**Background**

We want a battery floor toy for children of three and up: a robot on wheels that shows its gears. It roams the floor by itself while coloured gears turn behind clear shells, both arms swing, lamps flash and a tune plays. It sells as a cheap toy, so cost counts in every piece. The buyer is a toy maker with its own toolroom and assembly line, where people work with screwdrivers and hand presses.

**Goals**

- It runs at 0.15 to 0.25 m/s on smooth floors. When it meets a wall or a chair leg, it turns away and runs on without help.
- Gears turn in view at its sides, in its body and in its face, none faster than 100 turns a minute in normal running.
- A child can pose each arm over at least 60 degrees, and can hold an arm or push the toy along without harm to it.
- One set of cells gives 3 hours of play.

**Constraints**

- Volume: 100,000 a year.
- Size: at most 160 mm long, 135 mm wide and 180 mm high, with the arms in any pose.
- Mass: at most 450 g with cells.
- Supply: 4.5 V from replaceable alkaline cells of a common size, and about 2 W in play. Cells can be reached only with a screwdriver, and the screw stays with its door.
- Safety: EN 71-1. Any part that a child can grip withstands a pull of 90 N for ten seconds. No moving gear can be touched.
- Falls: it survives 850 mm onto a hard floor.
- Use: indoors and dry.

**Design reasoning**

## What the brief asks in numbers

- **Energy:** 2 W at 4.5 V is 0.44 A, so 3 hours take 1.3 Ah. That suits AA cells; AAA cells give about half of it at this current.
- **Fall:** 0.45 kg × 9.81 × 0.85 m = 3.8 J.
- **Speed:** on 18 mm wheels, 0.15 to 0.25 m/s is 159 to 265 rpm.

## Turning away from a wall

| Option | Result |
|---|---|
| Two motors and a bumper switch | One motor takes 0.35 A of the 0.44 A; a second has no room, and needs its own reduction |
| Fixed axle, motor reversed by a timer | It backs out along its own track and meets the same wall |
| **Drive wheels in a free turret** | One motor, no sensor |

An upright shaft turns the axle through two equal mitre gears. The turret hangs free on that shaft and feels its torque T as well. With tyres of 9 mm radius, 14 mm off centre, the harder-worked tyre carries T/18 + T/28. At 450 g, all on these wheels, and friction of 0.8, it grips up to 1.8 N. So it lets go at 19 mN m, and the turret swings until the way is free.

## Where the cells go

Three AA cells upright would fill the 52 mm wide torso and hide its gears. They lie lengthwise in the tail, in a bay about 45 by 56 mm, behind the gearbox. The weight stays low. Two rollers carry the tail, and the fixed side rims hang 3.5 mm off the floor and catch a sideways tilt.

## One motor for everything

A 130-size motor lies across the front. Behind the electronics it gives about 7,200 rpm and 0.7 mN m, or 2.7 mN m stalled. The speed range asks for 27:1 to 45:1. A worm would lock when a child pushes the toy, so I use three stages that can be driven backwards: 10:30 on a crown, 10:30 and 10:40, together 36:1. At six tenths efficiency:

| At the turret shaft | mN m |
|---|---|
| Given, running (0.7 × 36 × 0.6) | 15 |
| Given, stalled (2.7 × 36 × 0.6) | 58 |
| Show gears and arms, estimated | 6 |
| Rolling (0.03 × 4.4 N × 9 mm) | 1 |
| Turning away, at 450 g | 19 |
| Both arms held | 5 |

Turning away with both arms held needs 30, well under stall.

## Carrying motion up to the eyes

An 11:39 pair slows the display branch to 56 rpm. A 13:37 pair fits the same centres, but at the light load estimated it would turn the fastest gears at about 105 rpm, over the limit. Flat gears above the gearbox pass it to both sides and to a spindle at the rear, which rises through a narrow case and the neck. Pinions of 10 teeth on crowns of 20 then give 28 rpm at wheel gears, chest and eyes. The chest gear's 40 teeth drive two waist gears of 16 at 71 rpm, the fastest in view.

Apart from the motor's pinion, each pressed gear goes up to a step on its shaft, and the steps (2, 2.5, 3 and 3.5 mm) let it pass the other gears' knurls. Most bearings are greased moulded bores with 0.1 mm of play.

## Arms that swing and give way

A pinion on the spindle drives two crowns, which turn cranks of 3 mm throw. Each pin runs in a slotted lever, 11.5 mm from the shoulder axis, which swings by asin(3/11.5) = 15 degrees either way. A rigid arm would pass a child's grip to the gears. So a rubber ring, its 1.5 mm cord squeezed to 1.2 mm, joins arm and lever and slips at about 45 mN m. The crank pin then sees at most 45/8.5 = 5.3 N.

## Holding together in small hands

A 90 N pull on a hand acts 44.5 mm from the middle. The inner bearing and the torso's collar share it, and the collar's end takes up to 168 N, 7.4 mm out from the wall. One half collar, 14.6 mm outside and 10 inside, has a section modulus of 43 mm³: 168 × 7.4 / 43 = 29 MPa. Gussets outside and webs inside support it. Local peaks are estimated at 51 MPa, against 62 for polycarbonate.

The domes are cemented on 8 mm deep skirts. Each ear has a screw and a 9 mm washer inside the head. The rollers run on shoulder rivets. In a fall the axle's ends land on saddles in the turret cup, so each wheel is borne on both sides.

## Pieces, materials and processes

At 100,000 a year moulds pay for every plastic piece.

| Pieces | Material | Process and what it asks |
|---|---|---|
| Chassis, tail, door, gearbox, turret, case, neck, head, arms, hands, ears, rims, rollers, slider, eye plate | ABS | Injection moulding; walls mostly 1.5 mm, draft, most screw bosses along the mould's opening |
| Hood, torso halves, domes, window, grille | PC | Injection moulding, polished moulds; chosen for its toughness at screws and in falls |
| Show gears, drive wheels | ABS | Injection moulding in colour |
| Crowns, mitres, spurs, first compound gear, cranks, levers | Acetal | Injection moulding; gates clear of the teeth |
| Pinions, second compound gear | PA6 | Injection moulding; nylon runs against acetal |
| Tyres | TPE | Injection moulding; stretched on by 6% |
| Shafts, pins, rivets | Steel C10C | Cold heading from wire; steps, no grooves |
| Contacts; springs | Brass C260; spring steel | Stamping; coiling; both nickel plated |
| Board | FR4 | Etched, soldered |

Bought: AA cells, motor, slide switch, 28 mm speaker, four 3 mm lamps, plugs and sockets, rubber rings, washers and 2.3 mm tapping screws.

## Wires and protection

Five keyed plugs join the board to chassis, gearbox and three lamps. Leads run along the chassis walls, and one pair rises behind the case. None enters turret, arms or head, so none flexes. A resettable 1.1 A fuse guards against shorts. The controller stops the motor after a second above 0.5 A, and starts it again by itself five seconds later.

## Building and opening it

1. Press gears on shafts; fill the gearbox from above, close its lid, press on the flat gears and hang the turret below.
2. Fit the gears on the inner case's front, fill and close the case, and build the head on top of it.
3. Lay case and arms in the torso's front, screw on the rear, and slide the hood onto the waist.
4. Fit the chassis with electrics, gearbox and rims; lower the upper body on it, and screw on hood and tail from below.

Screws open the shells, but the cemented domes cover the rims' screws and the pressed wheel gears, so the gearbox stays in for life. The battery door has two tabs and one captive screw.

## Check against the brief

| Target | Verdict |
|---|---|
| 0.15 to 0.25 m/s | 200 rpm × 18 mm × π = 0.19 m/s at the 15 mN m given, about 0.22 at the 7 mN m estimated; to be tested |
| Turns away | 30 of 58 mN m, but with both arms held the cut-off can stop it for five seconds at a time, see below; to be tested |
| Gears below 100 rpm | 71 at the waist at 15 mN m. At the 7 mN m estimated the turret shaft makes about 238 rpm, and the waist gears 238 × (11/39) × (10/20) × (40/16) = 84, which leaves room for fresh cells; to be tested |
| Arms posed over 60° | Met at rest: 74°, between rim and head. Missed in play: the swing pushes the arm off these stops, so only 74 − 2 × 15 = 44° of poses last. For 60° the cranks' throw must shrink to 1.4 mm, unless the buyer needs the range only at rest; that is still to be asked |
| Arm held, toy pushed | Ring slips, gears run backwards; to be tested |
| 3 hours | 1.3 Ah from AA cells; to be tested |
| 160 × 135 × 180 mm | Met: about 140 × 121 × 162 |
| 450 g | About 420 g estimated, 350 g and three cells of 23 g; to be weighed |
| 4.5 V, about 2 W | Motor and lamps 1.8 W, peaks of 2.3 W with sound; average to be tested |
| Cells behind a screw that stays | The screw's 4 mm retaining washer can't pass the door's 2.7 mm hole; its grip on the thread is to be tested |
| Gears out of reach | All behind shells; gaps to be tested with a probe finger |
| 90 N pull, 850 mm fall | To be tested |
| Cheap | Not costed; pieces, moulds and assembly must be priced before release |

Turning away at 450 g draws about 0.48 A, close to the cut-off. With both arms held it passes 0.5 A, and the motor stops if that lasts a second. Without a restart the toy would then stand at the wall until someone helped it, so the controller tries again after five seconds. A motor that stays stalled takes 0.9 A for one second in six, which heats its winding like a steady 0.9 × √(1/6) = 0.37 A, close to the 0.35 A of running; its heat is to be tested.

Weak spots, the first two still open:

- The floor drive has no clutch. At stall the mitre teeth carry 58/4.4 = 13 N, an estimated 33 MPa, or 51 if it lands on a tip, against 65 for acetal. That leaves out fatigue from repeated stalls, which has to be worked out; if the teeth fall short, the mitres must grow.
- Only the arms have a clutch in the show train. Something jammed in another gear could put 69 N on a pinion tooth, which would break it. The display branch needs a slip clutch, say between the branch gear and its shaft; it isn't in the model yet.
- The turret clears the floor by 1.9 mm, so the toy is for smooth floors, not rugs.

design.py (build123d, millimetres) builds the pieces and their assembly, and ends with product, the parts list, where each made piece names the folder of its shop programs. Its other words: bodies: what moves as one, the first standing still; joins: how the copies of a body hold; joints: a tree, each at 0 in the pose drawn; holds_by: the pair that keeps a setting, or hand, or load; flexible: thin and springy; stops: copies that meet at the end of a range; loops: pins that close a linkage; couples: gears, screws, belts and cables; rolls: how it runs on the floor; cables: drawn only; order: each copy with the way it comes from, and how far; show: about six seconds of the product at work; along: threaded on before the wire is fixed; yearly: how many are made in a year; spec: the ratings, loads, sizes and flows of such a product; drives: what moves each axis; tools: tool points with their payload. Part 1 of 4:

FILE: design.py
"""Transparent gear robot: a bump-and-go floor toy. One motor drives the turret, the show gears, the eyes and both arms."""

from functools import cache
from math import acos, atan, atan2, cos, degrees, hypot, pi, radians, sin, sqrt, tan

from build123d import *


# Mouldings and fastenings
WALL, DRAFT, RIB_DRAFT, PLAY = 1.5, 1, 0.6, 0.2
LINE = 0.35  # depth of panel lines
SCREW_D, SCREW_L, SHORT_SCREW_L = 2.3, 8, 5
PILOT_D, PC_PILOT_D, CLEAR_D, BOSS_D = 1.85, 1.95, 2.7, 4.6
WELL_D, WELL_OUT, REGISTER = 5.2, 7.6, 0.8  # a well sinks the screw's head and cups the end of its boss
SHAFT_D, BODY_D, DRIVE_D, AXLE_D = 2, 2.5, 3, 3.5  # the steps of the shafts
TIGHT, RUN, THRUST = 0.02, 0.1, 0.05  # a hub's grip, a bearing's play, and the gap at a face that takes a gear's thrust
HUB_WALL, CHAMFER, STEP, FUNNEL, ANVIL_D = 1.2, 0.3, 0.25, 0.7, 1.3  # a shaft's step seats in the hub's lead-in
HUB_R = SHAFT_D / 2 + HUB_WALL

# Base
BASE_HALF, NOSE_Y, TAIL_Y, FLOOR_Z, BASE_DRAFT = 35.7, -45, 84, 10, 1.5
BASE_PLAN = [(14, NOSE_Y, 40), (BASE_HALF, -42.5, 8), (BASE_HALF, 45, 100), (34.5, TAIL_Y - 1, 7), (14, TAIL_Y, 100)]
SEAM_Z, SPLIT_Y, SPLIT_LEAN = 27, 29, 0.055  # the hood stands on the chassis as far back as the split
TAIL_SEAM_Z, TAIL_RISE = 32, 0.07
DECK_Z, HOOD_WALL, ARCH_R, HOOD_RIB_PITCH = 57, 2.2, 30.5, 8.6
HOOD_SCREWS = [(29.6, -36.9, SEAM_Z - 1.2), (28.9, 22.5, 43)]  # x, y and the level where the boss meets its well
TAIL_SCREWS = [(29.8, 41, 40), (29.4, 74.5, 33)]
GRILLE_HALF, GRILLE_LOW, GRILLE_BARS = 19.5, 23.5, 6
WHEEL_Z, RIM_R, RIM_IN, RIM_OUT, WINDOW_R = 36, 32.5, 36.3, 52, 26.3
WEB_X, RIM_SCREW_Y, RIM_SCREW_Z, RIM_BOSS_D, RIM_LAMP_DROP = 42, 14, 21.5, 6, 7
HOOK_Y, HOOK_T, HOOK_L, HOOK_X, HOOK_Z, HOOK_H = 5.7, 2.5, 3, 32.5, 50.7, 3.6  # two hooks on each rim reach behind the hood's wall
DOME_R, DOME_TOP = 17, 60
ROLLER_Y, ROLLER_R, ROLLER_X, ROLLER_W, RIVET_HEAD_D = 60, 8.8, 28.2, 4.5, 6
LUG_IN, LUG_OUT, RIVET_BORE, RIVET_ROLL_D, RIVET_ROLL_T = 25.3, ROLLER_X - PLAY, 1.6, 3.8, 0.45  # the rivet's hollow tail is rolled over the lug
SLIDER_Y, SLIDER_L, SLIDER_LOW, SWITCH_Z, SWITCH_TRAVEL, SWITCH_PITCH = -39.9, 9.5, 5.8, 15.9, 4, 19

# Bay for three AA cells, IEC LR6
CELL_D, CELL_L, CELL_PITCH, CELL_Z = 14.3, 50.3, 14.7, 23.1
BAY_HALF, BAY_FRONT, BAY_REAR, BAY_ROOF, DOOR_Z = 22.4, 19.4, 75.2, 30.7, 14
DOOR_SCREW_Y, DOOR_TAB_X, DOOR_LAP, DOOR_RIB_H = 78.2, 12, 1.6, 4.3
KEEPER_D, KEEPER_T, TAG_L, TAG_BEND = 4, 0.5, 5.4, 80
CONTACT_T, CONTACT_W, CONTACT_H, TAG_W, SPRING_D, SPRING_WIRE, SPRING_FREE = 0.4, 11, 13, 3.4, 4.8, 0.5, 8
BAFFLE_TOP = 39  # a wall between the grille and the contacts' bare tags
BOARD_Y, BOARD_Z, BOARD_L, BOARD_W, BOARD_T, BOARD_R, BOARD_SCREW_X = 38, 39.5, 48, 24, 1.6, 1.5, 20.5
POLE_PITCH, POLE_HOLE, SOCKET_H, PLUG_TOP, SOCKET_ROW = 2, 0.75, 6, 8, 7.5  # JST PH; the row lies so far behind the board's middle
SOCKETS = {"right lamp": (-20.2, 2), "gearbox": (-11.1, 4), "torso lamp": (-2, 2), "chassis": (9.1, 6), "left lamp": (20.2, 2)}  # x and poles
SPEAKER_Y, SPEAKER_Z = 60.8, 37.7
SPEAKER_D = 28  # outside diameter
SPEAKER_H = 5  # depth over all
SPEAKER_RIM = 2  # width of the gasket on the rim
SPEAKER_RIM_H = 0.6  # gasket thickness
SPEAKER_TRAY = 2.6  # basket depth, rim to floor
SPEAKER_FLOOR = 22  # diameter of the basket's floor
SPEAKER_CUP = 13.5  # magnet cup diameter
SPEAKER_VENT = 2.2  # vents in the floor

# Turret and gearbox
TURRET_Y, TURRET_R, TURRET_LOW, TURRET_TOP, TURRET_SCREW_Y = -12.5, 22, 1.9, 20.3, 13
COLLAR_R, COLLAR_LOW, COLLAR_TOP = 24.5, 4.5, 18.5
AXLE_Z, TYRE_X, TYRE_W, WHEEL_SEAT_R, TYRE_STRETCH, FLOAT = 9, 12, 4, 7.2, 0.4, 0.8
AXLE_SEAT_X, AXLE_SEAT_T, WHEEL_HUB_X, AXLE_END = 7.5, 2.2, 9.9, 19.3
BOX_LOW, BOX_TOP, BOX_FRONT, BOX_REAR, BOX_HALF, BOX_NARROW, SIDE_HUB_R = 21, 45.2, -38.5, 15.5, 29.1, 26.1, 3
BOX_PLAN = [(BOX_NARROW, BOX_FRONT, 4), (BOX_NARROW, -12), (BOX_HALF, -9), (BOX_HALF, BOX_REAR, 3)]
BOX_MOUNTS = [(23.2, -28.5), (23.5, 11.3)]
LID_SCREWS = [(0, -34.3), (23.5, 11.3)]
MOTOR_X, MOTOR_Y, MOTOR_D, MOTOR_FLATS, MOTOR_L, MOTOR_REAR_BOSS, MOTOR_SHAFT_L = -4.5, -23.5, 20.1, 15.1, 25, 10, 9.4  # size 130
MODULE, CROWN_MODULE, SHIFT, GEAR_L, GEAR_FACE, SECOND_L = 0.5, 0.6, 0.3, 4, 2.5, 3.5
PINION_N, FIRST_N, SECOND_N, SPUR_N, CROWN_N, EYE_SPUR_N, MITRE_N = 10, 30, 30, 40, 20, 26, 12
BRANCH_PINION_N, BRANCH_N = 11, 39  # keeps the waist gears, the fastest in view, below 100 rpm
PINION_RADII = {MODULE: (1.95, 3.1), CROWN_MODULE: (2.3, 3.7)}  # root and tip
FIRST_TIP, FIRST_ROOT, FIRST_BACK, FIRST_TOP = 2.15, 3.3, 4.6, 4  # from the motor's axis
CROWN_TIP, CROWN_ROOT, CROWN_BACK, CROWN_FACE = 2.55, 3.9, 5.2, 1  # from the pinion's axis; the teeth run so far past the pitch circle
CROWN_HUB, CROWN_END = 2.5, 2.5 + GEAR_L
GATE_OUT, WAIST_GATE_R, EYE_GATE_R, GATE_SINK = 0.75, 3.6, 11.3, 0.4  # a dimple keeps each gate's stub below the hub's thrust face
PINION_AT = 6.3  # from the crown's axis to the middle of its pinion
MITRE_TOE, MITRE_HEEL, MITRE_END, MITRE_R = 3.2, 5.6, 7.4, 5.35  # from the cone's apex
PIN_FOOT, SHAFT_FOOT, LOW_TIER, SECOND_FOOT, FIRST_FOOT, FLAT_Z = 21.9, 22.3, 24.2, 24.8, 27.9, 46.2
HIGH_TIER, BOX_ROOF, SECOND_TOP = LOW_TIER + GEAR_L, BOX_TOP - WALL, SECOND_FOOT + SECOND_L + GEAR_FACE + 0.3
FIRST_AT = (MOTOR_X + 12, MOTOR_Y)

# Show gears
FLAT_N, FLAT_PITCH, FLAT_FACE, FLAT_L = 21, 21, 3, 4.3  # module 1; the spindle stands one pitch behind the middle gear
SPINDLE_Y, SPINDLE_FOOT = FLAT_PITCH, 41.5
WHEEL_GEAR_N, WHEEL_GEAR_MODULE, WHEEL_GEAR_X, WHEEL_GEAR_W = 28, 1.55, 46.5, 2.8
WHEEL_GEAR_HUB = (WEB_X + WALL + 0.5, WHEEL_GEAR_X + WHEEL_GEAR_W + 2)
FORK_X, FORK_COLLAR_D = 33.5, 4.2  # a fork behind this collar backs the shaft while the wheel gear is pressed on
CHEST_Z, CHEST_FACE, CHEST_N, CHEST_SHOW_N, CHEST_STEP = 92.4, -6, 40, 28, -1.5
CHEST_ROOM_D = 44  # the torso's ribs are cut back to this circle round the chest gear
WAIST_N, WAIST_X, WAIST_POST_D, WAIST_POST_Y, WAIST_GEAR_Y, WAIST_GEAR_W = 16, 9.6, 5.4, -3.4, -0.6, 2.9
WAIST_Z = CHEST_Z - sqrt(((CHEST_N + WAIST_N) / 2) ** 2 - WAIST_X**2)
EYE_N, EYE_X, EYE_FACE, EYE_W = 12, 13, -10, 5.6

# Torso, inner case and head
TORSO_Y, TORSO_HALF, TORSO_TOP, BELT_Z = 10, 26, 119.5, 67.5  # the halves part at TORSO_Y
WAIST_HALF, WAIST_FRONT, WAIST_REAR, WAIST_LOW = 21.2, -15, 35.5, 52
CHEST_Y, PACK_Y = -21.3, 40
TORSO_SCREWS = [(20.5, 113.2), (17.5, 75.5)]
SHOULDER_COLLAR_D, FRONT_RIBS, SIDE_FINS = 14.6, (96.5, 102.5, 108.5), (82, 88, 94, 100, 106)
CASE_FRONT, CASE_REAR, CASE_LOW, CASE_TOP, CASE_HALF, CASE_NARROW = 4, 31, 52, 116, 13.5, 10.3
CASE_PLAN = [(CASE_HALF, CASE_LOW, 2), (CASE_HALF, 94), (CASE_NARROW, 97.2), (CASE_NARROW, CASE_TOP, 2)]
CASE_SCREWS, CASE_PEGS, CASE_LAMP_Z = [(9.2, 88), (9.2, 56.3)], [(0, 58.5), (8.5, 114)], 100
NECK_Y, NECK_R, NECK_SCREW = 12.5, 13.5, (7, 7.5)
HEAD_LOW, EYE_Z, HEAD_TOP = 122, 139.5, 159.7  # the shells part level with the eyes
HEAD_HALF, HEAD_TAPER, HEAD_REAR, HEAD_R = 33.4, 0.05, 45.8, 8.5
VISOR_Y, VISOR_LEAN, VISOR_LIP = -19.3, 0.13, 1.7
VISOR_OPENING = [(27.8, 126, 6), (29.4, EYE_Z - 3), (29.1, 155, 5.5)]
PANE_Y, PLATE_Y, PANEL_T, EYE_SPUR_Y, JACK_SEAT_Y = -13.6, -3.9, 1.6, 2, 12
EYE_SHAFT_Y, JACK_SHAFT_Y, EYE_PIN_Y = EYE_FACE + 1.6, PLATE_Y + 1.1, -0.5  # their front ends; the pin's head
HEAD_SCREWS = [(24.6, 5), (0, 37)]
EAR_Y, EAR_R, EAR_H, FIN_L, FIN_ANGLE, EAR_PEG, EAR_PEG_L = 18.3, 11, 9.2, 28, 49, 5, 2.25

# Shoulder drive
SHOULDER_Z, CRANK_Z, THROW, CRANK_PIN_D = 102.5, 106, 3, 2.4
LEVER_X, LEVER_T, SLEEVE_END, SLEEVE_D, JOURNAL_D, PEG_D = 14.1, 2.2, 21.6, 13, 9.4, 4.9
CRANK_STEP, ARM_STEP = 1.3, 2.5  # crank and arm are laid in so far outboard, and then pushed into mesh and onto the pin
RING_BORE, RING_CORD, CLUTCH_GAP = 5, 1.5, 1.2  # the friction ring is squeezed by a fifth
JOURNAL_END, LEVER_R = LEVER_X + LEVER_T + CLUTCH_GAP, SLEEVE_D / 2 + 0.2
SPINDLE_PINIONS = (CHEST_Z - PINION_AT, CRANK_Z + PINION_AT, EYE_Z - PINION_AT)
LEVER_REACH, LEVER_ANGLE = hypot(SPINDLE_Y - TORSO_Y, CRANK_Z - SHOULDER_Z), degrees(atan2(CRANK_Z - SHOULDER_Z, SPINDLE_Y - TORSO_Y))
LIFT_LOW, LIFT_HIGH = -10.5, 63.5  # the forearm's angles above level at which it meets the rim and the head

# Arms: X outward from the arm's parting, the forearm along -Y
ARM_X, LEFT_LIFT, RIGHT_LIFT = 44.5, 34, 22
BLOCK_TURN, BLOCK_IN, BLOCK_OUT = 33, 10.8, 8.7
DROP, UPPER_R, ELBOW_R = 19, 5.3, 7
ELBOW_END, RING_AT, CUFF_END, CUFF_R, HAND_AT, HAND_R = 16.5, 33, 48, 13.7, 43.5, 10.7
ARM_SCREWS = [(-39, -DROP), (0, -8.1)]

# Shafts: where each begins along its axis, then (diameter, end) of each step. Every gear is pressed up to a step, and passes no other gear's knurl
# Each is knurled under its gears and plain in its bearings; the knurls stand 0.06 proud, but are drawn plain
FLAT_GEAR_SEAT, CROWN_SEAT = ((BODY_D, FLAT_Z), (SHAFT_D, FLAT_Z + FLAT_L)), ((BODY_D, SPINDLE_Y - CROWN_END), (SHAFT_D, SPINDLE_Y - CROWN_HUB))
EYE_SEAT = (EYE_SHAFT_Y, (SHAFT_D, PLATE_Y - PLAY))
SHAFTS = {
    "axle": (-AXLE_END, (BODY_D, -WHEEL_HUB_X), (AXLE_D, MITRE_TOE), (DRIVE_D, WHEEL_HUB_X), (BODY_D, AXLE_END)),
    "turret": (AXLE_Z + MITRE_TOE, (DRIVE_D, AXLE_Z + MITRE_END), (AXLE_D, LOW_TIER), (DRIVE_D, HIGH_TIER), (BODY_D, HIGH_TIER + GEAR_L + 5)),
    "gear pin": (PIN_FOOT, (SHAFT_D, BOX_ROOF - PLAY)),
    "branch": (SHAFT_FOOT, (SHAFT_D, HIGH_TIER + GEAR_L), *FLAT_GEAR_SEAT),
    "flat": (SHAFT_FOOT, (SHAFT_D, BOX_ROOF - PLAY), *FLAT_GEAR_SEAT),
    "wheel": (FLAT_PITCH + CROWN_HUB, (SHAFT_D, FLAT_PITCH + CROWN_END), (BODY_D, FORK_X), (FORK_COLLAR_D, FORK_X + 1.2), (BODY_D, WHEEL_GEAR_HUB[0]), (SHAFT_D, WHEEL_GEAR_HUB[1])),
    "spindle": (SPINDLE_FOOT, (SHAFT_D, FLAT_Z + FLAT_L), (BODY_D, SPINDLE_PINIONS[0] + GEAR_L / 2), (DRIVE_D, SPINDLE_PINIONS[1] - GEAR_L / 2), (BODY_D, SPINDLE_PINIONS[2] - GEAR_L / 2), (SHAFT_D, SPINDLE_PINIONS[2] + GEAR_L / 2)),
    "chest": (CHEST_FACE + 2.5, (SHAFT_D, CASE_FRONT - PLAY), *CROWN_SEAT),
    "crank": (CROWN_HUB, (SHAFT_D, CROWN_END), (BODY_D, CASE_NARROW + PLAY), (SHAFT_D, LEVER_X - 0.5)),
    "jack": (JACK_SHAFT_Y, (SHAFT_D, EYE_SPUR_Y + GEAR_L), *CROWN_SEAT),
    "eye": (*EYE_SEAT, (BODY_D, EYE_SPUR_Y), (SHAFT_D, EYE_SPUR_Y + GEAR_L)),
    "eye pin": (*EYE_SEAT, (BODY_D, EYE_PIN_Y), (2 * HUB_R, EYE_PIN_Y + 0.9)),
    "roller pin": (LUG_IN, (BODY_D, LUG_OUT), (AXLE_D, ROLLER_X + ROLLER_W - 0.5), (RIVET_HEAD_D, ROLLER_X + ROLLER_W + 0.5)),
}


def across(axis, level=0):
    """The sketch plane square to an axis: (x, y) on z, (x, z) on y, (y, z) on x."""
    return {"x": Plane.YZ.offset(level), "y": Plane.XZ.offset(-level), "z": Plane.XY.offset(level)}[axis]


def both(half):
    """An outline from its +x half."""
    return [*half, *[(-p[0], *p[1:]) for p in reversed(half) if p[0]]]


def rect(u0, u1, v0, v1, r=0):
    return [(u0, v0, r), (u1, v0, r), (u1, v1, r), (u0, v1, r)]


def polar(r, angle, centre=(0, 0)):
    return centre[0] + r * cos(radians(angle)), centre[1] + r * sin(radians(angle))


def pairs(*spots):
    """Each spot and its mirror image."""
    return [(s * x, *rest) for x, *rest in spots for s in ((1, -1) if x else (1,))]


def outline(corners, inset=0):
    """A face from corners (u, v) or (u, v, radius), with its edges moved in by inset."""
    spots = [Vector(*c[:2]) for c in corners]
    hand = 1 if sum(a.cross(b).Z for a, b in zip(spots, spots[1:] + spots[:1])) > 0 else -1
    bends = []
    for k, (c, p) in enumerate(zip(corners, spots)):
        a, b = (p - spots[k - 1]).normalized(), (spots[(k + 1) % len(spots)] - p).normalized()
        turn = atan2(a.cross(b).Z, a.dot(b))
        p = p + Vector(-a.Y - b.Y, a.X + b.X) * (hand * inset / (1 + a.dot(b)))
        r = c[2] - inset * (1 if turn * hand > 0 else -1) if len(c) > 2 and c[2] else 0
        run = r * tan(abs(turn) / 2) if r > 0.05 else 0
        bends.append((p - a * run, a, p + b * run))
    edges = []
    for (start, way, end), following in zip(bends, bends[1:] + bends[:1]):
        if (end - start).length > 1e-6:
            edges.append(Edge.make_tangent_arc(start, way, end))
        if (following[0] - end).length > 1e-6:
            edges.append(Edge.make_line(end, following[0]))
    return Face(Wire(edges))


def prism(corners, start, end, axis="z", draft=0, inset=0):
    """An outline extruded along an axis from start to end; it narrows toward the end by the draft."""
    way = Vector(*(float(axis == a) for a in "xyz")) * (end - start)
    solid = Solid.extrude(across(axis, start) * (corners if isinstance(corners, Face) else outline(corners, inset)), way)
    if draft:
        sides = [f for f in solid.faces() if abs(f.normal_at().dot(way.normalized())) < 0.5]
        solid = solid.draft(sides, Plane(across(axis, start).origin, z_dir=way), draft)
    return solid


def pin(d, start, end, at=(0, 0), axis="z", draft=0):
    """A round post or hole, d across at its start; it narrows toward the end by the draft."""
    way = Vector(*(float(axis == a) for a in "xyz")) * (end - start)
    foot, r = Plane(across(axis, start).from_local_coords(at), z_dir=way), d / 2
    return Solid.make_cone(r, r - way.length * tan(radians(draft)), way.length, foot) if draft else Solid.make_cylinder(r, way.length, foot)


def turned(corners, at=(0, 0), axis="z", inset=0):
    """A section of corners (radius, level) revolved about an axis."""
    way = Vector(*(float(axis == a) for a in "xyz"))
    foot = Plane(across(axis).from_local_coords(at), x_dir=(0, 0, -1) if axis != "z" else (0, 1, 0), z_dir=way)
    return foot * Solid.revolve(Plane.XZ * outline(corners, inset), 360, Axis.Z)


def beyond(point, normal, size=400):
    """All that lies on the side of a plane to which its normal points."""
    return Plane(point, z_dir=normal) * Solid.make_box(size, size, size, Plane((-size / 2, -size / 2, 0)))


def pebble(facets, r, inset=0):
    """A block cut by facets (point, outward normal), mirrored about x = 0, with every edge rounded to r."""
    core = Solid.make_box(600, 600, 600, Plane((-300, -300, -300)))
    for point, normal in facets:
        for s in (1, -1) if normal[0] else (1,):
            n = Vector(s * normal[0], *normal[1:]).normalized()
            core = core.split(Plane(Vector(s * point[0], *point[1:]) - n * r, z_dir=n), Keep.BOTTOM)
    return core.offset_3d([], r - inset)


def creases(body):
    """The edges at which faces meet at an angle."""
    normals = lambda e: [f.normal_at(e @ 0.5) for f in body.faces() if any(e.is_same(g) for g in f.edges())]
    return [e for e in body.edges() if len(n := normals(e)) == 2 and n[0].get_angle(n[1]) > 3]


def cut(*tools):
    add(list(tools), mode=Mode.SUBTRACT)


def join(*bodies):
    add(list(bodies))


def within(form, *bodies):
    """What lies inside a form, of each body."""
    return [s for body in bodies for s in (body & form).solids()]


def sunk(form, depth, *tools):
    """Tools that reach only so deep into a form."""
    return [s for tool in tools for s in (tool - form(depth)).solids()]


def raised(form, height, *tools):
    """Pads that stand so high on a form."""
    return [s for pad in within(form(-height), *tools) for s in (pad - form(0.6)).solids()]


def stroke(path, width):
    """The outline of a line of some width along a path."""
    spots = [Vector(*p) for p in path]
    ways = [(b - a).normalized() for a, b in zip(spots, spots[1:])]
    sides = [Vector(-a.Y - b.Y, a.X + b.X) * (width / 2 / (1 + a.dot(b))) for a, b in zip(ways[:1] + ways, ways + ways[-1:])]
    return [(p.X + s.X, p.Y + s.Y) for p, s in zip(spots, sides)] + [(p.X - s.X, p.Y - s.Y) for p, s in zip(spots, sides)][::-1]


def mirrored(corners, side):
    return [(side * c[0], *c[1:]) for c in corners]


def rib(u0, u1, v0, v1, root, tip, axis="z"):
    return prism(rect(u0, u1, v0, v1), root, tip, axis, RIB_DRAFT)


def boss(at, tip, root, axis="z", d=BOSS_D):
    """A post that grows from d at its tip toward its root."""
    return pin(d, tip, root, at, axis, -RIB_DRAFT)


def well(at, meet, mouth, axis="z"):
    """The tube round a sunk screw, from the mouth to just past the level where the other piece's boss meets it."""
    return boss(at, meet + (REGISTER if meet > mouth else -REGISTER), mouth, axis, WELL_OUT)


def well_hole(at, meet, mouth, axis="z"):
    """Counterbore, clearance hole, and the cup with its lead-in for the boss."""
    s, grow = (1 if meet > mouth else -1), abs(meet - mouth) * tan(radians(RIB_DRAFT))
    seat, cup = meet - s * WALL, BOSS_D / 2 + 0.1
    return turned([(0, mouth), (WELL_D / 2 + grow, mouth), (WELL_D / 2, seat), (CLEAR_D / 2, seat), (CLEAR_D / 2, meet), (cup, meet), (cup + 0.3, meet + s * (REGISTER + 0.1)), (0, meet + s * (REGISTER + 0.1))], at, axis)


def tie(at, angle, root, tip, width=1.4, axis="z", length=9):
    """A rib from a boss toward the wall beside it."""
    return prism(stroke([at, polar(length, angle, at)], width), tip, root, axis, -RIB_DRAFT)


def bore(d, start, end, at=(0, 0), axis="z", draft=0, lead=CHAMFER):
    """A hole, d across at its end, with a lead-in at its start."""
    s, mouth = (1 if end > start else -1), d / 2 + abs(end - start) * tan(radians(draft))
    return turned([(0, start), (mouth + lead, start), (mouth, start + s * lead), (d / 2, end), (0, end)], at, axis)


def pilot(start, end, at=(0, 0), axis="z", d=PILOT_D):
    """The cored hole in which a screw cuts its thread."""
    return pin(d, start, end, at, axis, RIB_DRAFT)


def press_bore(low, high, d=SHAFT_D):
    """The bore for a knurled shaft, led in at both ends."""
    r = (d - TIGHT) / 2
    return turned([(0, low), (r + STEP, low), (r, low + CHAMFER), (r, high - CHAMFER), (r + STEP, high), (0, high)])


# ---------------------------------------------------------------- outer forms; inset gives the room inside

def over_tail_seam(lift=0):
    return beyond((0, SPLIT_Y, TAIL_SEAM_Z + lift), (0, -TAIL_RISE, 1))


def behind_split(gap=0):
    return beyond((0, SPLIT_Y + gap, SEAM_Z), (0, 1, -SPLIT_LEAN))


def above(z):
    return beyond((0, 0, z), (0, 0, 1))


def below(z):
    return beyond((0, 0, z), (0, 0, -1))


@cache
def over_chassis():
    """All that lies above the chassis's rim."""
    step = SPLIT_Y + SPLIT_LEAN * (TAIL_SEAM_Z - SEAM_Z)
    return prism([(-120, SEAM_Z), (SPLIT_Y, SEAM_Z), (step, TAIL_SEAM_Z + TAIL_RISE * (step - SPLIT_Y)), (SPLIT_Y + 120, TAIL_SEAM_Z + 120 * TAIL_RISE), (SPLIT_Y + 120, 120), (-120, 120)], -120, 120, "x")


@cache
def chassis_form(inset=0):
    keel = [(NOSE_Y - 6, 19.5), (-33.5, FLOOR_Z, 4), (25, FLOOR_Z, 100), (TAIL_Y + 6, 15), (TAIL_Y + 6, 60), (NOSE_Y - 6, 60)]
    bumper = [((0, NOSE_Y - 0.5, 24), (0, -1, -0.06)), ((16.8, -44.5, FLOOR_Z), (1, -0.7, -0.06)), ((0, 0, FLOOR_Z), (0, 0, -1)), ((0, -29, 0), (0, 1, 0)), ((23.5, 0, FLOOR_Z), (1, 0, -0.3)), ((0, 0, 44), (0, 0, 1))]
    with BuildPart() as form:
        add(prism(both(BASE_PLAN), 45, 5, draft=BASE_DRAFT, inset=inset - (45 - SEAM_Z) * tan(radians(BASE_DRAFT))))
        add(prism(keel, -50, 50, "x", inset=inset), mode=Mode.INTERSECT)
        if not inset:
            under = [f for f in form.faces() if f.normal_at().Z < -0.5]
            fillet([e for f in under for e in f.edges() if sum(any(e.is_same(g) for g in h.edges()) for h in under) == 1], 1.8)
        add(pebble(bumper, 1.8, inset))
    return form.part


@cache
def hood_form(inset=0):
    crest = [(NOSE_Y - 3, 10), (NOSE_Y - 1, 38), (NOSE_Y + 3.5, DECK_Z - 1, 14), (-21, DECK_Z, 30), (60, DECK_Z), (60, 10)]
    with BuildPart() as form:
        add(prism(both(BASE_PLAN), SEAM_Z - 7, 70, draft=BASE_DRAFT, inset=inset - 7 * tan(radians(BASE_DRAFT))))
        add(prism(crest, -50, 50, "x", inset=inset), mode=Mode.INTERSECT)
        for s in (1, -1):  # the bevelled cheeks
            n = Vector(s * 0.65, -0.55, 0.52).normalized()
            cut(beyond(Vector(s * 32.5, -37.5, 50.5) - n * inset, n))
    return form.part


@cache
def tail_form(inset=0):
    roof = [((0, 35.5, 61.5), (0, 0.33, 1)), ((0, 69, 47.8), (0, 0.52, 1)), ((31.5, 50, 53.5), (0.8, 0.42, 1)), ((35.2, 50, 46), (1, 0.12, 0.3)),
            ((0, 0, 0), (0, -1, 0)), ((0, 0, -20), (0, 0, -1)), ((0, 120, 0), (0, 1, 0)), ((55, 0, 0), (1, 0, 0))]
    with BuildPart() as form:
        add(prism(both(BASE_PLAN), 25, 75, draft=BASE_DRAFT, inset=inset - (2 * 34 - SEAM_Z - 25) * tan(radians(BASE_DRAFT))))
        add(pebble(roof, 9, inset), mode=Mode.INTERSECT)
        fillet([e for e in creases(form.part) if (e @ 0.5).Z > SEAM_Z and (e @ 0.5).Y > 5], 3 - inset)
    return form.part


def waist_plan(side):
    """The waist's plan on one side of the torso's parting (-1 front, 1 rear), drawn on past it."""
    end, r = (WAIST_FRONT, 12) if side < 0 else (WAIST_REAR, 8)
    half = lambda y: WAIST_HALF - side * (y - TORSO_Y) * tan(radians(DRAFT))
    return both([(half(TORSO_Y - side * 8), TORSO_Y - side * 8), (half(end), end, r)])


@cache
def torso_form(side, inset=0):
    y, lean = TORSO_Y, side * 0.035
    facets = [((0, y, TORSO_TOP), (0, lean / 2, 1)), ((22.5, y, 117.8), (0.5, lean, 1)), ((TORSO_HALF, y, 105), (1, lean, 0)), ((TORSO_HALF, y, 97), (1, lean, -0.14)),
              ((0, y, BELT_Z), (0, lean, -1)), ((0, y - side * 12, 0), (0, -side, 0))]
    if side < 0:
        facets += [((0, CHEST_Y, 86), (0, -1, -0.14)), ((0, CHEST_Y, 92), (0, -1, 0.14)), ((0, -9.5, 118), (0, -1, 0.7)), ((14.5, -20, 90), (1, -0.8, 0.02)), ((22, -5, 113), (0.7, -1, 0.7))]
    else:
        facets += [((0, WAIST_REAR + 0.5, 0), (0, 1, 0))]
    pack = [((0, PACK_Y, 0), (0, 1, 0)), ((15.5, PACK_Y, 0), (1, 0.15, 0)), ((0, PACK_Y, 111), (0, 0.3, 1)), ((0, PACK_Y, 72), (0, 0.3, -1)), ((0, 28, 0), (0, -1, 0))]
    with BuildPart() as form:
        add(pebble(facets, 4, inset))
        add(prism(waist_plan(side), WAIST_LOW - 4, BELT_Z + 8, inset=inset))
        if side > 0:
            add(pebble(pack, 2.5, inset))
    return form.part


@cache
def head_form(side, inset=0):
    """The upper (1) or lower (-1) shell's form, drawn on past the seam and the visor."""
    lean = 0.02 if side > 0 else -0.11
    facets = [((HEAD_HALF, VISOR_Y, EYE_Z), (1, HEAD_TAPER, lean)), ((0, HEAD_REAR, EYE_Z), (0, 1, lean)), ((0, VISOR_Y - 20, 0), (0, -1, 0)), ((0, 0, EYE_Z - side * 15), (0, 0, -side)),
              ((0, VISOR_Y, HEAD_TOP), (0, 0.075, 1)) if side > 0 else ((0, 0, HEAD_LOW), (0, 0, -1))]
    facets += [((0, HEAD_REAR - 4.2, HEAD_LOW + 5), (0, 1, -0.9)), ((0, 24, HEAD_LOW), (0, 0.14, -1))] if side < 0 else [((0, HEAD_REAR - 3.6, 151.5), (0, 1, 0.8))]
    return pebble(facets, HEAD_R, inset)


def before_visor(depth=0):
    return beyond((0, VISOR_Y + depth, EYE_Z), (0, -1, -VISOR_LEAN))


FOREARM = [(ELBOW_END - 0.6, 0), (ELBOW_END, 7.1, 0.6), (ELBOW_END + 5, 8.2), (ELBOW_END + 5.2, 9.3, 0.5), (RING_AT - 4, 12.2, 20), (RING_AT, 13), (RING_AT + 0.2, CUFF_R + 0.5, 0.5), (RING_AT + 2.6, CUFF_R + 0.6, 0.5),
           (RING_AT + 2.8, CUFF_R - 0.1), (RING_AT + 9.5, CUFF_R + 0.2, 20), (CUFF_END, 12.4, 1), (CUFF_END + 0.4, 0)]
FOREARM_ROOM = [(ELBOW_END + 1.1, 0), (ELBOW_END + 1.6, 5.9), (ELBOW_END + 6, 7.4), (RING_AT - 3.5, 10.7), (RING_AT + 2, CUFF_R - 1.6), (HAND_AT - 1.7, CUFF_R - 1.5), (HAND_AT - 1.3, HAND_R - 0.6), (HAND_AT - 0.3, HAND_R - 0.6),
                (HAND_AT - 0.1, HAND_R + 1.3), (HAND_AT + 1.4, HAND_R + 1.3), (HAND_AT + 1.6, HAND_R + PLAY), (CUFF_END + 2, HAND_R + PLAY), (CUFF_END + 2, 0)]


def on_forearm(section):
    """A section of corners (distance ahead of the shoulder, radius) revolved about the forearm's axis."""
    return turned([(c[1], -c[0], *c[2:]) for c in section], (0, -DROP), "y")


def upper_arm(r):
    bend = 90 - BLOCK_TURN
    knee, run = Vector(0, -DROP / tan(radians(bend)), -DROP), ELBOW_R * tan(radians(bend / 2))
    down, ahead = knee.normalized(), Vector(0, -1, 0)
    with BuildPart() as tube:
        with BuildLine():
            Line(down * 6, knee - down * run)
            TangentArc(knee - down * run, knee + ahead * run, tangent=down)
            Line(knee + ahead * run, knee + ahead * 9)
        with BuildSketch(Plane(down * 6, x_dir=(0, down.Z, -down.Y), z_dir=down)):
            Circle(r)
        sweep()
    return tube.part


@cache
def block_form(side, inset=0):
    """The shoulder block, square to the upper arm, on the outer (1) or inner (-1) side of the arm's parting."""
    flank = [(-10, -11), (7.5, -11), (11.3, 0), (7, 10.3), (-5.5, 10.8), (-10, 6)]
    with BuildPart() as block:
        add(prism([(y, z, 5.4) for y, z in flank], -side * 2, side * ((BLOCK_OUT if side > 0 else BLOCK_IN) - inset), "x", 2, inset))
        fillet(block.faces().sort_by(Axis.X)[-1 if side > 0 else 0].edges(), (4.8 if side > 0 else 3.5) - inset)
    return Rot(-BLOCK_TURN, 0, 0) * block.part


def on_arm(side, lift):
    return Pos(side * ARM_X, TORSO_Y, SHOULDER_Z) * Rot(-lift, 0, 0)


# ---------------------------------------------------------------- gears and shafts

PRESSURE = radians(20)


def involute(angle):
    return tan(angle) - angle


def half_tooth(count, module, r, shift=0, play=0.06):
    """Half the angle that an involute tooth takes at radius r."""
    base = count * module / 2 * cos(PRESSURE)
    return (pi / 2 + 2 * shift * tan(PRESSURE) - play / module) / count + involute(PRESSURE) - involute(acos(base / max(r, base)))


def toothed(count, flank, crest=None):
    """A wheel's face from one flank, given as (radius, half angle) at root, foot, middle and tip. The first tooth lies on +X; crest rounds the tips."""
    edges, step = [], 2 * pi / count
    for k in range(count):
        at = lambda r, a: Vector(r * cos(k * step + a), r * sin(k * step + a))
        up, down = [at(r, -a) for r, a in flank], [at(r, a) for r, a in reversed(flank)]
        root, half = flank[0]
        if flank[1][0] > root:
            edges += [Edge.make_line(*up[:2]), Edge.make_line(*down[2:])]
        edges += [Edge.make_three_point_arc(*up[1:]), Edge.make_three_point_arc(up[3], at(crest or flank[3][0], 0), down[0]), Edge.make_three_point_arc(*down[:3]),
                  Edge.make_three_point_arc(down[3], at(root, step / 2), at(root, step - half))]
    return Face(Wire(edges))


def spur(count, module, shift=0, play=0.06, tip=None, root=None, crest=None):
    r = count * module / 2
    tip, root = tip or r + module * (1 + shift), root or r - module * (1.25 - shift)
    foot = r * cos(PRESSURE) if r * cos(PRESSURE) > root + 0.15 else root
    return toothed(count, [(q, half_tooth(count, module, q, shift, play)) for q in (root, foot, (foot + tip) / 2, tip)], crest)


def pinion_face(module=MODULE):
    root, tip = PINION_RADII[module]
    return spur(PINION_N, module, SHIFT, tip=tip, root=root)


def wheel_face(count):
    """The mate of a pinion of the reduction; its long tips keep the mesh when the bearings' play opens it."""
    return spur(count, MODULE, -SHIFT, tip=wheel_tip(count))


def wheel_tip(count):
    return (count / 2 + 1.2 - SHIFT) * MODULE


def crown_r(count, module):
    return count * module / 2 + CROWN_FACE + 0.15


def crown_teeth(count, module, tip, root):
    """Teeth that face +Z, for a pinion whose axis lies along X at z = 0, over a gap."""
    pitch_r, base = count * module / 2, PINION_N * module / 2 * cos(PRESSURE)
    sections = []
    for r in (pitch_r - 0.1, pitch_r + 0.3, pitch_r + CROWN_FACE):
        rolling = r * PINION_N / count
        at_pitch = pi * r / count - rolling * half_tooth(PINION_N, module, rolling, SHIFT, -0.04)
        half = lambda depth: min(max(at_pitch + (depth - rolling) * tan(acos(base / rolling)), 0.08), pi * r / count - 0.1)
        sections.append(Wire.make_polygon([(r, s * half(depth), -depth) for s, depth in ((-1, root + 0.1), (-1, tip), (1, tip), (1, root + 0.1))]))
    tooth = Solid.make_loft(sections, ruled=True)
    return [Rot(0, 0, (k + 0.5) * 360 / count) * tooth for k in range(count)]


def dished(r0, r1, face, floor, axis="z"):
    """A ring-shaped pocket that thins a wheel's web."""
    return turned([(r0, face), (r1, face), (r1 - 0.2, floor), (r0 + 0.2, floor)], axis=axis)


def gate_r(d=SHAFT_D):
    """Where a gear with this bore is gated."""
    return d / 2 + GATE_OUT


def gate_dimple(face, r=gate_r(), d=1.4):
    return pin(d, face, face - GATE_SINK, (r, 0), draft=5)


def plain_pinion(face, d):
    with BuildPart() as pinion:
        extrude(face, GEAR_L, dir=(0, 0, 1))
        cut(press_bore(0, GEAR_L, d), gate_dimple(GEAR_L, gate_r(d), 0.8))
    return pinion.part


def make_motor_pinion():
    return plain_pinion(pinion_face(), SHAFT_D)


def make_pinion():
    return plain_pinion(pinion_face(CROWN_MODULE), SHAFT_D)


def make_spindle_pinion():
    return plain_pinion(pinion_face(CROWN_MODULE), BODY_D)


def make_branch_pinion():
    return plain_pinion(spur(BRANCH_PINION_N, MODULE, SHIFT, tip=3.35, root=2.2), BODY_D)


def make_crown():
    with BuildPart() as crown:
        join(pin(2 * crown_r(CROWN_N, CROWN_MODULE), -CROWN_BACK, -CROWN_ROOT), pin(2 * HUB_R, -CROWN_END, -CROWN_HUB))
        join(*crown_teeth(CROWN_N, CROWN_MODULE, CROWN_TIP, CROWN_ROOT))
        cut(press_bore(-CROWN_END, -CROWN_HUB))
    return crown.part


def make_first_gear():
    """The crown under the motor's pinion, with a pinion of its own. Its long hub keeps it from rocking on its pin."""
    foot = FIRST_FOOT - WHEEL_Z
    with BuildPart() as gear:
        join(pin(2 * crown_r(FIRST_N, MODULE), -FIRST_BACK, -FIRST_ROOT), pin(4.3, -FIRST_ROOT, FIRST_TOP, draft=RIB_DRAFT), prism(pinion_face(), foot, -FIRST_BACK))
        join(*crown_teeth(FIRST_N, MODULE, FIRST_TIP, FIRST_ROOT))
        cut(bore(SHAFT_D + RUN, foot, FIRST_TOP, lead=0.2))
    return gear.part


def make_second_gear():
    face, top = SECOND_L + GEAR_FACE, SECOND_TOP - SECOND_FOOT
    with BuildPart() as gear:
        extrude(pinion_face(), SECOND_L, dir=(0, 0, 1))
        join(prism(wheel_face(SECOND_N), SECOND_L, face), pin(2 * HUB_R + 0.8, SECOND_L, top))
        cut(dished(HUB_R + 0.5, 5.4, face, SECOND_L + 1.4), bore(SHAFT_D + RUN, 0, top, lead=0.2), gate_dimple(top, d=1))
    return gear.part


def plain_gear(face, web_r, width=GEAR_FACE, length=GEAR_L, d=SHAFT_D):
    low, high, hub = (length - width) / 2, (length + width) / 2, d / 2 + HUB_WALL
    with BuildPart() as gear:
        join(prism(face, low, high), pin(2 * hub, 0, length / 2 - 0.1), pin(2 * hub, length / 2 - 0.1, length))
        cut(dished(hub + 0.3, web_r, high, length / 2 + 0.7), dished(hub + 0.3, web_r, low, length / 2 - 0.7), press_bore(0, length, d), gate_dimple(length, gate_r(d)))
    return gear.part


def make_spur_gear():
    return plain_gear(wheel_face(SPUR_N), 8, d=DRIVE_D)


def make_branch_gear():
    return plain_gear(wheel_face(BRANCH_N), 7.7)


def make_eye_spur():
    return plain_gear(spur(EYE_SPUR_N, MODULE), 4.6)


def make_flat_gear():
    return plain_gear(spur(FLAT_N, 1, play=0.12), 7.7, FLAT_FACE, FLAT_L)


def make_mitre_gear():
    """Straight bevel teeth for a ratio of 1, module 0.55 at the toe and 0.9 at the heel; the cone's apex is the origin."""
    cone = 1 / cos(pi / 4)  # the back cone's radius, for a pitch radius of 1
    module, count = 2 / MITRE_N, MITRE_N * cone
    radii = (cone - 1.2 * module, cone * cos(PRESSURE), cone + 0.2 * module, cone + 0.9 * module)
    section = lambda level: toothed(MITRE_N, [(level * tan(pi / 4 + atan(q / cone - 1)), half_tooth(count, module, q, play=0.1 * module) * cone) for q in radii])
    with BuildPart() as gear:
        add(Solid.make_loft([(Pos(0, 0, level) * section(level)).outer_wire() for level in (MITRE_TOE, MITRE_HEEL)], ruled=True))
        add(pin(2 * MITRE_R, 0, MITRE_END), mode=Mode.INTERSECT)
        add(pin(DRIVE_D + 2 * HUB_WALL + 0.2, MITRE_HEEL, MITRE_END))
        cut(press_bore(MITRE_TOE, MITRE_END, DRIVE_D))
    return gear.part


def make_wheel_gear():
    """An open ring on spokes; z is the distance from the robot's middle, less WHEEL_GEAR_X."""
    pitch_r, width = WHEEL_GEAR_N * WHEEL_GEAR_MODULE / 2, WHEEL_GEAR_W
    low, high = (x - WHEEL_GEAR_X for x in WHEEL_GEAR_HUB)
    with BuildPart() as gear:
        extrude(spur(WHEEL_GEAR_N, WHEEL_GEAR_MODULE, play=0.1, tip=pitch_r + 1.2, crest=pitch_r + 1.7), width, dir=(0, 0, 1))
        with BuildSketch():
            Circle(pitch_r - 3.6)
            Circle(15.4, mode=Mode.SUBTRACT)
            Circle(14)
            Circle(4, mode=Mode.SUBTRACT)
            with PolarLocations(10, 6):
                Rectangle(20, 1.6, mode=Mode.SUBTRACT)
        extrude(amount=width, mode=Mode.SUBTRACT)
        join(pin(5, low, 0), pin(5, width, high))
        cut(press_bore(low, high))
    return gear.part


def make_chest_gear():
    """Bevelled show teeth in front, and behind them the row that drives the waist gears. z points rearward from the face."""
    step, back, hub = CHEST_STEP - CHEST_FACE, CHEST_STEP + 3 - CHEST_FACE, CASE_FRONT - PLAY - CHEST_FACE
    show = lambda root, tip, full: toothed(CHEST_SHOW_N, [(root, 0.088 * full), (root, 0.088 * full), ((root + tip) / 2, 0.068 * full), (tip, 0.036 * full)], tip + 0.3)
    with BuildPart() as gear:
        add(Solid.make_loft([show(16.6, 17.5, 0.8).outer_wire(), (Pos(0, 0, step) * show(17.7, 20.3, 1)).outer_wire()], ruled=True))
        add(prism(spur(CHEST_N, 1, play=0.15), step, back))
        cut(turned([(0, WALL), (15.2, WALL), (16.2, step), (17, back), (0, back)]), pin(31.6, 0, 0.2))  # the hollow back; the sticker's seat
        join(boss((0, 0), hub, WALL, d=4.8))
        cut(bore(SHAFT_D - TIGHT, hub, 2, lead=STEP))
    return gear.part


def make_waist_gear():
    with BuildPart() as gear:
        extrude(spur(WAIST_N, 1, play=0.2), WAIST_GEAR_W, dir=(0, 0, 1))
        with BuildSketch():  # windows between the spokes
            Circle(5.7)
            Circle(4.3, mode=Mode.SUBTRACT)
            with PolarLocations(5, 4):
                Rectangle(3, 1.3, mode=Mode.SUBTRACT)
        extrude(amount=WAIST_GEAR_W, mode=Mode.SUBTRACT)
        cut(bore(WAIST_POST_D + 0.35, WAIST_GEAR_W, 0, lead=0.2), gate_dimple(WAIST_GEAR_W, WAIST_GATE_R, 0.9))
    return gear.part

def make_eye_gear():
    """z points rearward from the face."""
    face = lambda less: spur(EYE_N, 2 * EYE_X / EYE_N, play=0.16 + 2 * less, tip=14.2 - less, root=10.85 - less, crest=15 - less)
    with BuildPart() as gear:
        add(Solid.make_loft([face(0.06).outer_wire(), (Pos(0, 0, EYE_W) * face(0)).outer_wire()], ruled=True))
        cut(turned([(0, 0), (9.4, 0), (8.3, 1.1), (7.9, 1.1), (7.7, 0.3), (0, 0.3)]), turned([(0, 1.7), (6.6, 1.7), (7.4, 2.5), (9, 2.5), (9.2, EYE_W), (0, EYE_W)]))
        hub = PLATE_Y - PLAY - EYE_FACE
        join(boss((0, 0), hub, 1.6, d=2 * HUB_R))
        cut(bore(SHAFT_D - TIGHT, hub, 1.3, lead=STEP), pin(1.6, 0, GATE_SINK, (EYE_GATE_R, 0), draft=5))  # the gate leaves its mark on a tooth
    return gear.part


def make_crank():
    """z is the distance from the robot's middle."""
    back, face = CASE_NARROW + PLAY, LEVER_X - 0.3
    with BuildPart() as crank:
        join(pin(2 * THROW + CRANK_PIN_D + 0.8, face - 2, face), pin(2 * HUB_R, back, face - 2), pin(CRANK_PIN_D, face, LEVER_X + LEVER_T + 0.2, (THROW, 0)))
        cut(press_bore(back, face))
    return crank.part


def make_lever():
    """The slotted lever with its sleeve, which takes the arm's journal; z is the distance from the robot's middle."""
    end, slot, floor = LEVER_REACH + THROW + 0.3, CRANK_PIN_D + 0.3, LEVER_X + LEVER_T
    with BuildPart() as lever:
        with BuildSketch(Plane.XY.offset(LEVER_X)):
            Circle(LEVER_R)
            SlotCenterPoint((end / 2, 0), (end, 0), slot + 4)
            SlotCenterPoint((LEVER_REACH, 0), (end, 0), slot, mode=Mode.SUBTRACT)
        extrude(amount=LEVER_T)
        join(boss((0, 0), SLEEVE_END, floor, d=SLEEVE_D))
        cut(bore(JOURNAL_D + 0.25, SLEEVE_END, floor, draft=RIB_DRAFT), pin(PEG_D + 0.5, LEVER_X, floor))
    return lever.part


def shaft_section(start, *steps):
    """The corners (radius, level) of a stepped shaft: chamfered ends, and a short cone at the foot of each step."""
    corners = [(0, start), (steps[0][0] / 2 - CHAMFER, start), (steps[0][0] / 2, start + CHAMFER)]
    for (d, level), (next_d, _) in zip(steps, steps[1:]):
        small, large, way = min(d, next_d) / 2, max(d, next_d) / 2, 1 if next_d > d else -1
        shoulder = [(small, level - way * CHAMFER), *[(small + STEP, level)] * (large > small + STEP), (large, level)]
        corners += shoulder[::way]
    d, end = steps[-1]
    return corners + [(d / 2, end - CHAMFER), (d / 2 - CHAMFER, end), (0, end)]


def shaft(name):
    with BuildPart() as rod:
        add(turned(shaft_section(*SHAFTS[name])))
    return rod.part


def make_axle():
    return shaft("axle")


def make_turret_shaft():
    return shaft("turret")


def make_gear_pin():
    return shaft("gear pin")


def make_branch_shaft():
    return shaft("branch")


def make_flat_shaft():
    return shaft("flat")


def make_wheel_shaft():
    return shaft("wheel")


def make_spindle():
    return shaft("spindle")


def make_chest_shaft():
    return shaft("chest")


def make_crank_shaft():
    return shaft("crank")


def make_jack_shaft():
    return shaft("jack")


def make_eye_shaft():
    return shaft("eye")


def make_eye_pin():
    return shaft("eye pin")


def rivet_section(tail_d, tail_l):
    """A shoulder rivet whose hollow tail, of this size, stands out beyond the lug."""
    floor, end = LUG_IN + 0.5, LUG_IN - tail_l
    tail = [(0, floor + CHAMFER), (RIVET_BORE / 2, floor), (RIVET_BORE / 2, end), (tail_d / 2, end), *[(tail_d / 2, LUG_IN), (BODY_D / 2, LUG_IN)] * (tail_d > BODY_D)]
    return tail + shaft_section(*SHAFTS["roller pin"])[3:]


def make_roller_pin():
    """As set: the shoulder bears on the lug, so that the roller stays free."""
    with BuildPart() as rivet:
        add(turned(rivet_section(RIVET_ROLL_D, RIVET_ROLL_T)))
    return rivet.part


# ---------------------------------------------------------------- base

BAY_MID = (BAY_FRONT + BAY_REAR) / 2
PLATE_BACK = BAY_FRONT + 0.15  # where the contacts stand
CONTACT_FACE = PLATE_BACK + CONTACT_T
GRILLE_Y = TAIL_Y - 0.3
GRILLE_TOP = TAIL_SEAM_Z + TAIL_RISE * (TAIL_Y - SPLIT_Y - 3) - 0.1
CHASSIS_WELLS = pairs(*HOOD_SCREWS, *TAIL_SCREWS, *[(x, y, BOX_LOW - REGISTER) for x, y in BOX_MOUNTS])


def to_wall(x, y):
    """The angle from a screw of the base to the wall or corner beside it."""
    return 90 - (135 if y < 0 else 90 if y < SPEAKER_Y else 50) * x / abs(x)


def both_ends(*bodies):
    """Features of the bay's front end, and their copies turned to the rear end."""
    return [*bodies, *[b.rotate(Axis((0, BAY_MID, 0), (0, 0, 1)), 180) for b in bodies]]


def door_plan():
    half, front, rear = BAY_HALF + DOOR_LAP, BAY_FRONT - DOOR_LAP, BAY_REAR + DOOR_LAP
    return both([(half, front, 1.5), (half, rear, 1.5), (4.5, rear), (3.5, DOOR_SCREW_Y + 2.9, 2)])


def door_seat():
    return prism(door_plan(), DOOR_Z + WALL, FLOOR_Z - 1, draft=-DRAFT)


def door_pilot():
    """With the seat of the washer that keeps the screw in the door."""
    at = (0, DOOR_SCREW_Y)
    return pilot(DOOR_Z + 1, DOOR_Z + SCREW_L + 0.6, at).fuse(pin(KEEPER_D + 0.3, DOOR_Z + 1, DOOR_Z + WALL + KEEPER_T + 0.1, at))


def bay_room():
    return prism(rect(-BAY_HALF, BAY_HALF, BAY_FRONT - 0.1, BAY_REAR + 0.1), DOOR_Z, BAY_ROOF, draft=RIB_DRAFT)


def door_tab_windows():
    return [prism(rect(x - 3.3, x + 3.3, BAY_FRONT - DOOR_LAP - 2.2, BAY_FRONT - DOOR_LAP + 0.05), DOOR_Z, BAY_ROOF + 2 * WALL, draft=-RIB_DRAFT) for x in (-DOOR_TAB_X, DOOR_TAB_X)]


def floor_slots():
    run = (SLIDER_L + SWITCH_TRAVEL) / 2 + 0.5
    return [prism(rect(-run, run, SLIDER_Y - 2, SLIDER_Y + 2, 0.8), FLOOR_Z - 0.5, FLOOR_Z + WALL + 0.1),
            *[prism(mirrored(rect(ROLLER_X - 0.2, ROLLER_X + ROLLER_W + 0.3, ROLLER_Y - ROLLER_R, ROLLER_Y + ROLLER_R), s), FLOOR_Z + 1.5, FLOOR_Z + 6, draft=-DRAFT) for s in (1, -1)]]


def grille_notch():
    return prism(both([(GRILLE_HALF + 0.1, GRILLE_LOW - 0.1), (GRILLE_HALF + 0.75, 40)]), TAIL_Y - 2.6, TAIL_Y + 2, "y")


def roller_pin_holes():
    return [bore(BODY_D + RUN, s * (LUG_OUT + 0.05), s * (LUG_IN - 0.3), (ROLLER_Y, ROLLER_R), "x") for s in (1, -1)]


def roller_lug(side):
    """Thick at its root, and stepped on the inner side for the rivet's tail."""
    top, step = FLOOR_Z + 4, ROLLER_R + RIVET_ROLL_D / 2 + 0.6
    grow = (top - ROLLER_R) * tan(radians(DRAFT))
    flank = Pos(0, ROLLER_Y, 0) * prism(both([(3.4, ROLLER_R - 3.6, 3.1), (4.6, top - 0.3)]), side * 20, side * 30, "x")
    slabs = [prism(mirrored(rect(x, LUG_OUT + grow, ROLLER_Y - 10, ROLLER_Y + 10), side), top, low, draft=DRAFT) for x, low in ((LUG_IN - grow, 5), (BAY_HALF + DOOR_LAP + 0.1, step))]
    return within(flank, *slabs)


def rim_pilots(side):
    return [pilot(side * WEB_X, side * (BASE_HALF - WALL - 0.4), (y, RIM_SCREW_Z), "x") for y in (-RIM_SCREW_Y, RIM_SCREW_Y)]


def make_chassis():
    clip, roof = chassis_form(WALL / 2), BAY_ROOF + WALL
    with BuildPart() as chassis:
        add(chassis_form())
        cut(chassis_form(WALL))
        add(prism(both([(12.3, 18.4), (15.1, SEAM_Z + 0.3)]), NOSE_Y + 0.2, NOSE_Y - 1.2, "y"))  # the bumper's plate
        cut(over_chassis())
        cut(prism(stroke([(-9.6, 19.2), (-8.3, 23.6), (8.3, 23.6), (9.6, 19.2)], 0.6), NOSE_Y - 2, NOSE_Y - 1.2 + LINE, "y"))
        # turret collar
        join(turned([(0, COLLAR_LOW), (COLLAR_R - 0.3, COLLAR_LOW, 0.8), (COLLAR_R, FLOOR_Z + 0.7), (COLLAR_R - 0.15, COLLAR_TOP), (0, COLLAR_TOP)], (0, TURRET_Y)))
        # cell bay with the seat of its door
        join(prism(rect(-BAY_HALF - WALL, BAY_HALF + WALL, BAY_FRONT - WALL, BAY_REAR + WALL, 1.5), DOOR_Z + 2, roof, draft=RIB_DRAFT),
             *within(clip, prism(door_plan(), FLOOR_Z, DOOR_Z + 2 * WALL, draft=DRAFT, inset=-WALL), boss((0, DOOR_SCREW_Y), DOOR_Z + SCREW_L + 0.6, DOOR_Z + 2), tie((0, BAY_REAR + 0.5), 90, DOOR_Z + 2, DOOR_Z + 7.3, 3.4)))
        # screw wells, tied to the walls; posts for switch and board
        join(*within(clip, *[well((x, y), z, FLOOR_Z) for x, y, z in CHASSIS_WELLS if z < SEAM_Z + 1], *[boss((x, SLIDER_Y), SWITCH_Z, FLOOR_Z) for x in (-SWITCH_PITCH / 2, SWITCH_PITCH / 2)],
                     *[well((x, y), z, FLOOR_Z) for x, y, z in CHASSIS_WELLS if z > SEAM_Z + 1]))
        join(*within(clip, *[tie((x, y), to_wall(x, y), FLOOR_Z, min(z, SEAM_Z if y < SPLIT_Y else TAIL_SEAM_Z + 1) - 0.5, 6.6) for x, y, z in pairs(*HOOD_SCREWS, *TAIL_SCREWS)],
                     *[tie((x, y), 180 * (x > 0), FLOOR_Z, BAY_ROOF, 4.6, length=abs(x) - BAY_HALF - 0.6) for x, y, z in pairs(HOOD_SCREWS[1], *TAIL_SCREWS)]))
        join(*[boss((x, BOARD_Y), BOARD_Z, roof - 0.5) for x in (-BOARD_SCREW_X, BOARD_SCREW_X)],
             turned([(SPEAKER_D / 2 - 1.7, roof - 0.5), (SPEAKER_D / 2 - 0.1, roof - 0.5), (SPEAKER_D / 2 - 0.2, SPEAKER_Z - 1.1), (SPEAKER_D / 2 - 1.5, SPEAKER_Z - 1.1)], (0, SPEAKER_Y)),
             *[prism(stroke([polar(r, a, (0, SPEAKER_Y)) for r in (SPEAKER_D / 2 - 1, SPEAKER_D / 2 + 1.8)], 1.6), roof - 0.5, SPEAKER_Z + 0.5, draft=DRAFT) for a in (55, 125, 215, 325)])
        # ribs and baffle behind the grille, roller lugs, bosses for the rims
        join(*within(clip, *[rib(x - 0.8, x + 0.8, BAY_REAR + 0.6, GRILLE_Y - 3.2, FLOOR_Z, BAY_ROOF) for x in (-GRILLE_HALF, GRILLE_HALF)]),
             rib(-GRILLE_HALF - 2, GRILLE_HALF + 2, BAY_REAR - 0.2, BAY_REAR + 1.8, DOOR_Z + 2.5, BAFFLE_TOP), *roller_lug(1), *roller_lug(-1),
             *[boss((y, RIM_SCREW_Z), s * WEB_X, s * (BASE_HALF - 1), "x", RIM_BOSS_D) for s in (1, -1) for y in (-RIM_SCREW_Y, RIM_SCREW_Y)])
        cut(pin(2 * TURRET_R + 1.3, COLLAR_LOW - 1, COLLAR_TOP + 0.1, (0, TURRET_Y), draft=-DRAFT), bay_room(), door_seat(), grille_notch())
        cut(*[well_hole((x, y), z, FLOOR_Z - 1) for x, y, z in CHASSIS_WELLS], *floor_slots(), *door_tab_windows(), *roller_pin_holes(),
            *both_ends(*[prism(rect(x - TAG_W / 2 - 0.15, x + TAG_W / 2 + 0.15, PLATE_BACK - 0.05, CONTACT_FACE + 0.1), BAY_ROOF - 0.1, roof + 1) for x in (-CELL_PITCH, 0, CELL_PITCH)]),
            *[pilot(SWITCH_Z, FLOOR_Z + 0.9, (x, SLIDER_Y)) for x in (-SWITCH_PITCH / 2, SWITCH_PITCH / 2)],
            *[pilot(BOARD_Z, roof, (x, BOARD_Y)) for x in (-BOARD_SCREW_X, BOARD_SCREW_X)], door_pilot(),
            *rim_pilots(1), *rim_pilots(-1),
            pin(SPEAKER_D + 0.2, SPEAKER_Z - 1.1, SPEAKER_Z + 1, (0, SPEAKER_Y), draft=-8), prism(rect(-4.5, 4.5, SPEAKER_Y - SPEAKER_D / 2 - 1, SPEAKER_Y + SPEAKER_D / 2 + 0.1), roof, SPEAKER_Z, draft=-DRAFT))
    return chassis.part


def make_door():
    top = DOOR_Z + WALL + DOOR_RIB_H
    with BuildPart() as door:
        add(prism(door_plan(), DOOR_Z, DOOR_Z + WALL, inset=0.25))
        join(*[prism(rect(x - 3, x + 3, BAY_FRONT - DOOR_LAP - 1.6, BAY_FRONT), DOOR_Z + 0.05, DOOR_Z + WALL - 0.2) for x in (-DOOR_TAB_X, DOOR_TAB_X)],
             *[prism(rect(-BAY_HALF + 2, BAY_HALF - 2, y - 0.6, y + 0.6), DOOR_Z + 1, CELL_Z - CELL_D / 2 - 0.1) for y in (BAY_MID - 14, BAY_MID + 14)],
             *[prism([(BAY_FRONT + 2, DOOR_Z + 1), (BAY_REAR - 2, DOOR_Z + 1), (BAY_REAR - 10, top), (BAY_FRONT + 10, top)], x - 1, x + 1, "x") & rib(x - 0.55, x + 0.55, BAY_FRONT, BAY_REAR, DOOR_Z + 1, top)
               for x in (-CELL_PITCH / 2, CELL_PITCH / 2)])  # ribs under and between the cells
        cut(pin(CLEAR_D, DOOR_Z, DOOR_Z + WALL, (0, DOOR_SCREW_Y)), *[prism(rect(-7, 7, y - 0.6, y + 0.6, 0.5), DOOR_Z, DOOR_Z + LINE) for y in (66, 68.5, 71)])
    return door.part


def contact_outline(cells):
    """A flat plate for one or two cells with a tag over each; v is measured from the cells' axes."""
    top, w = BAY_ROOF - CELL_Z, CONTACT_W / 2
    corners = [(-w, top, 0.4), (-w, top - CONTACT_H, 1), ((cells - 1) * CELL_PITCH + w, top - CONTACT_H, 1), ((cells - 1) * CELL_PITCH + w, top, 0.4)]
    for k in reversed(range(cells)):
        corners += [(k * CELL_PITCH + u, v, r) for u, v, r in both([(TAG_W / 2, top, 0), (TAG_W / 2, top + TAG_L, 0.8)])]
    return corners
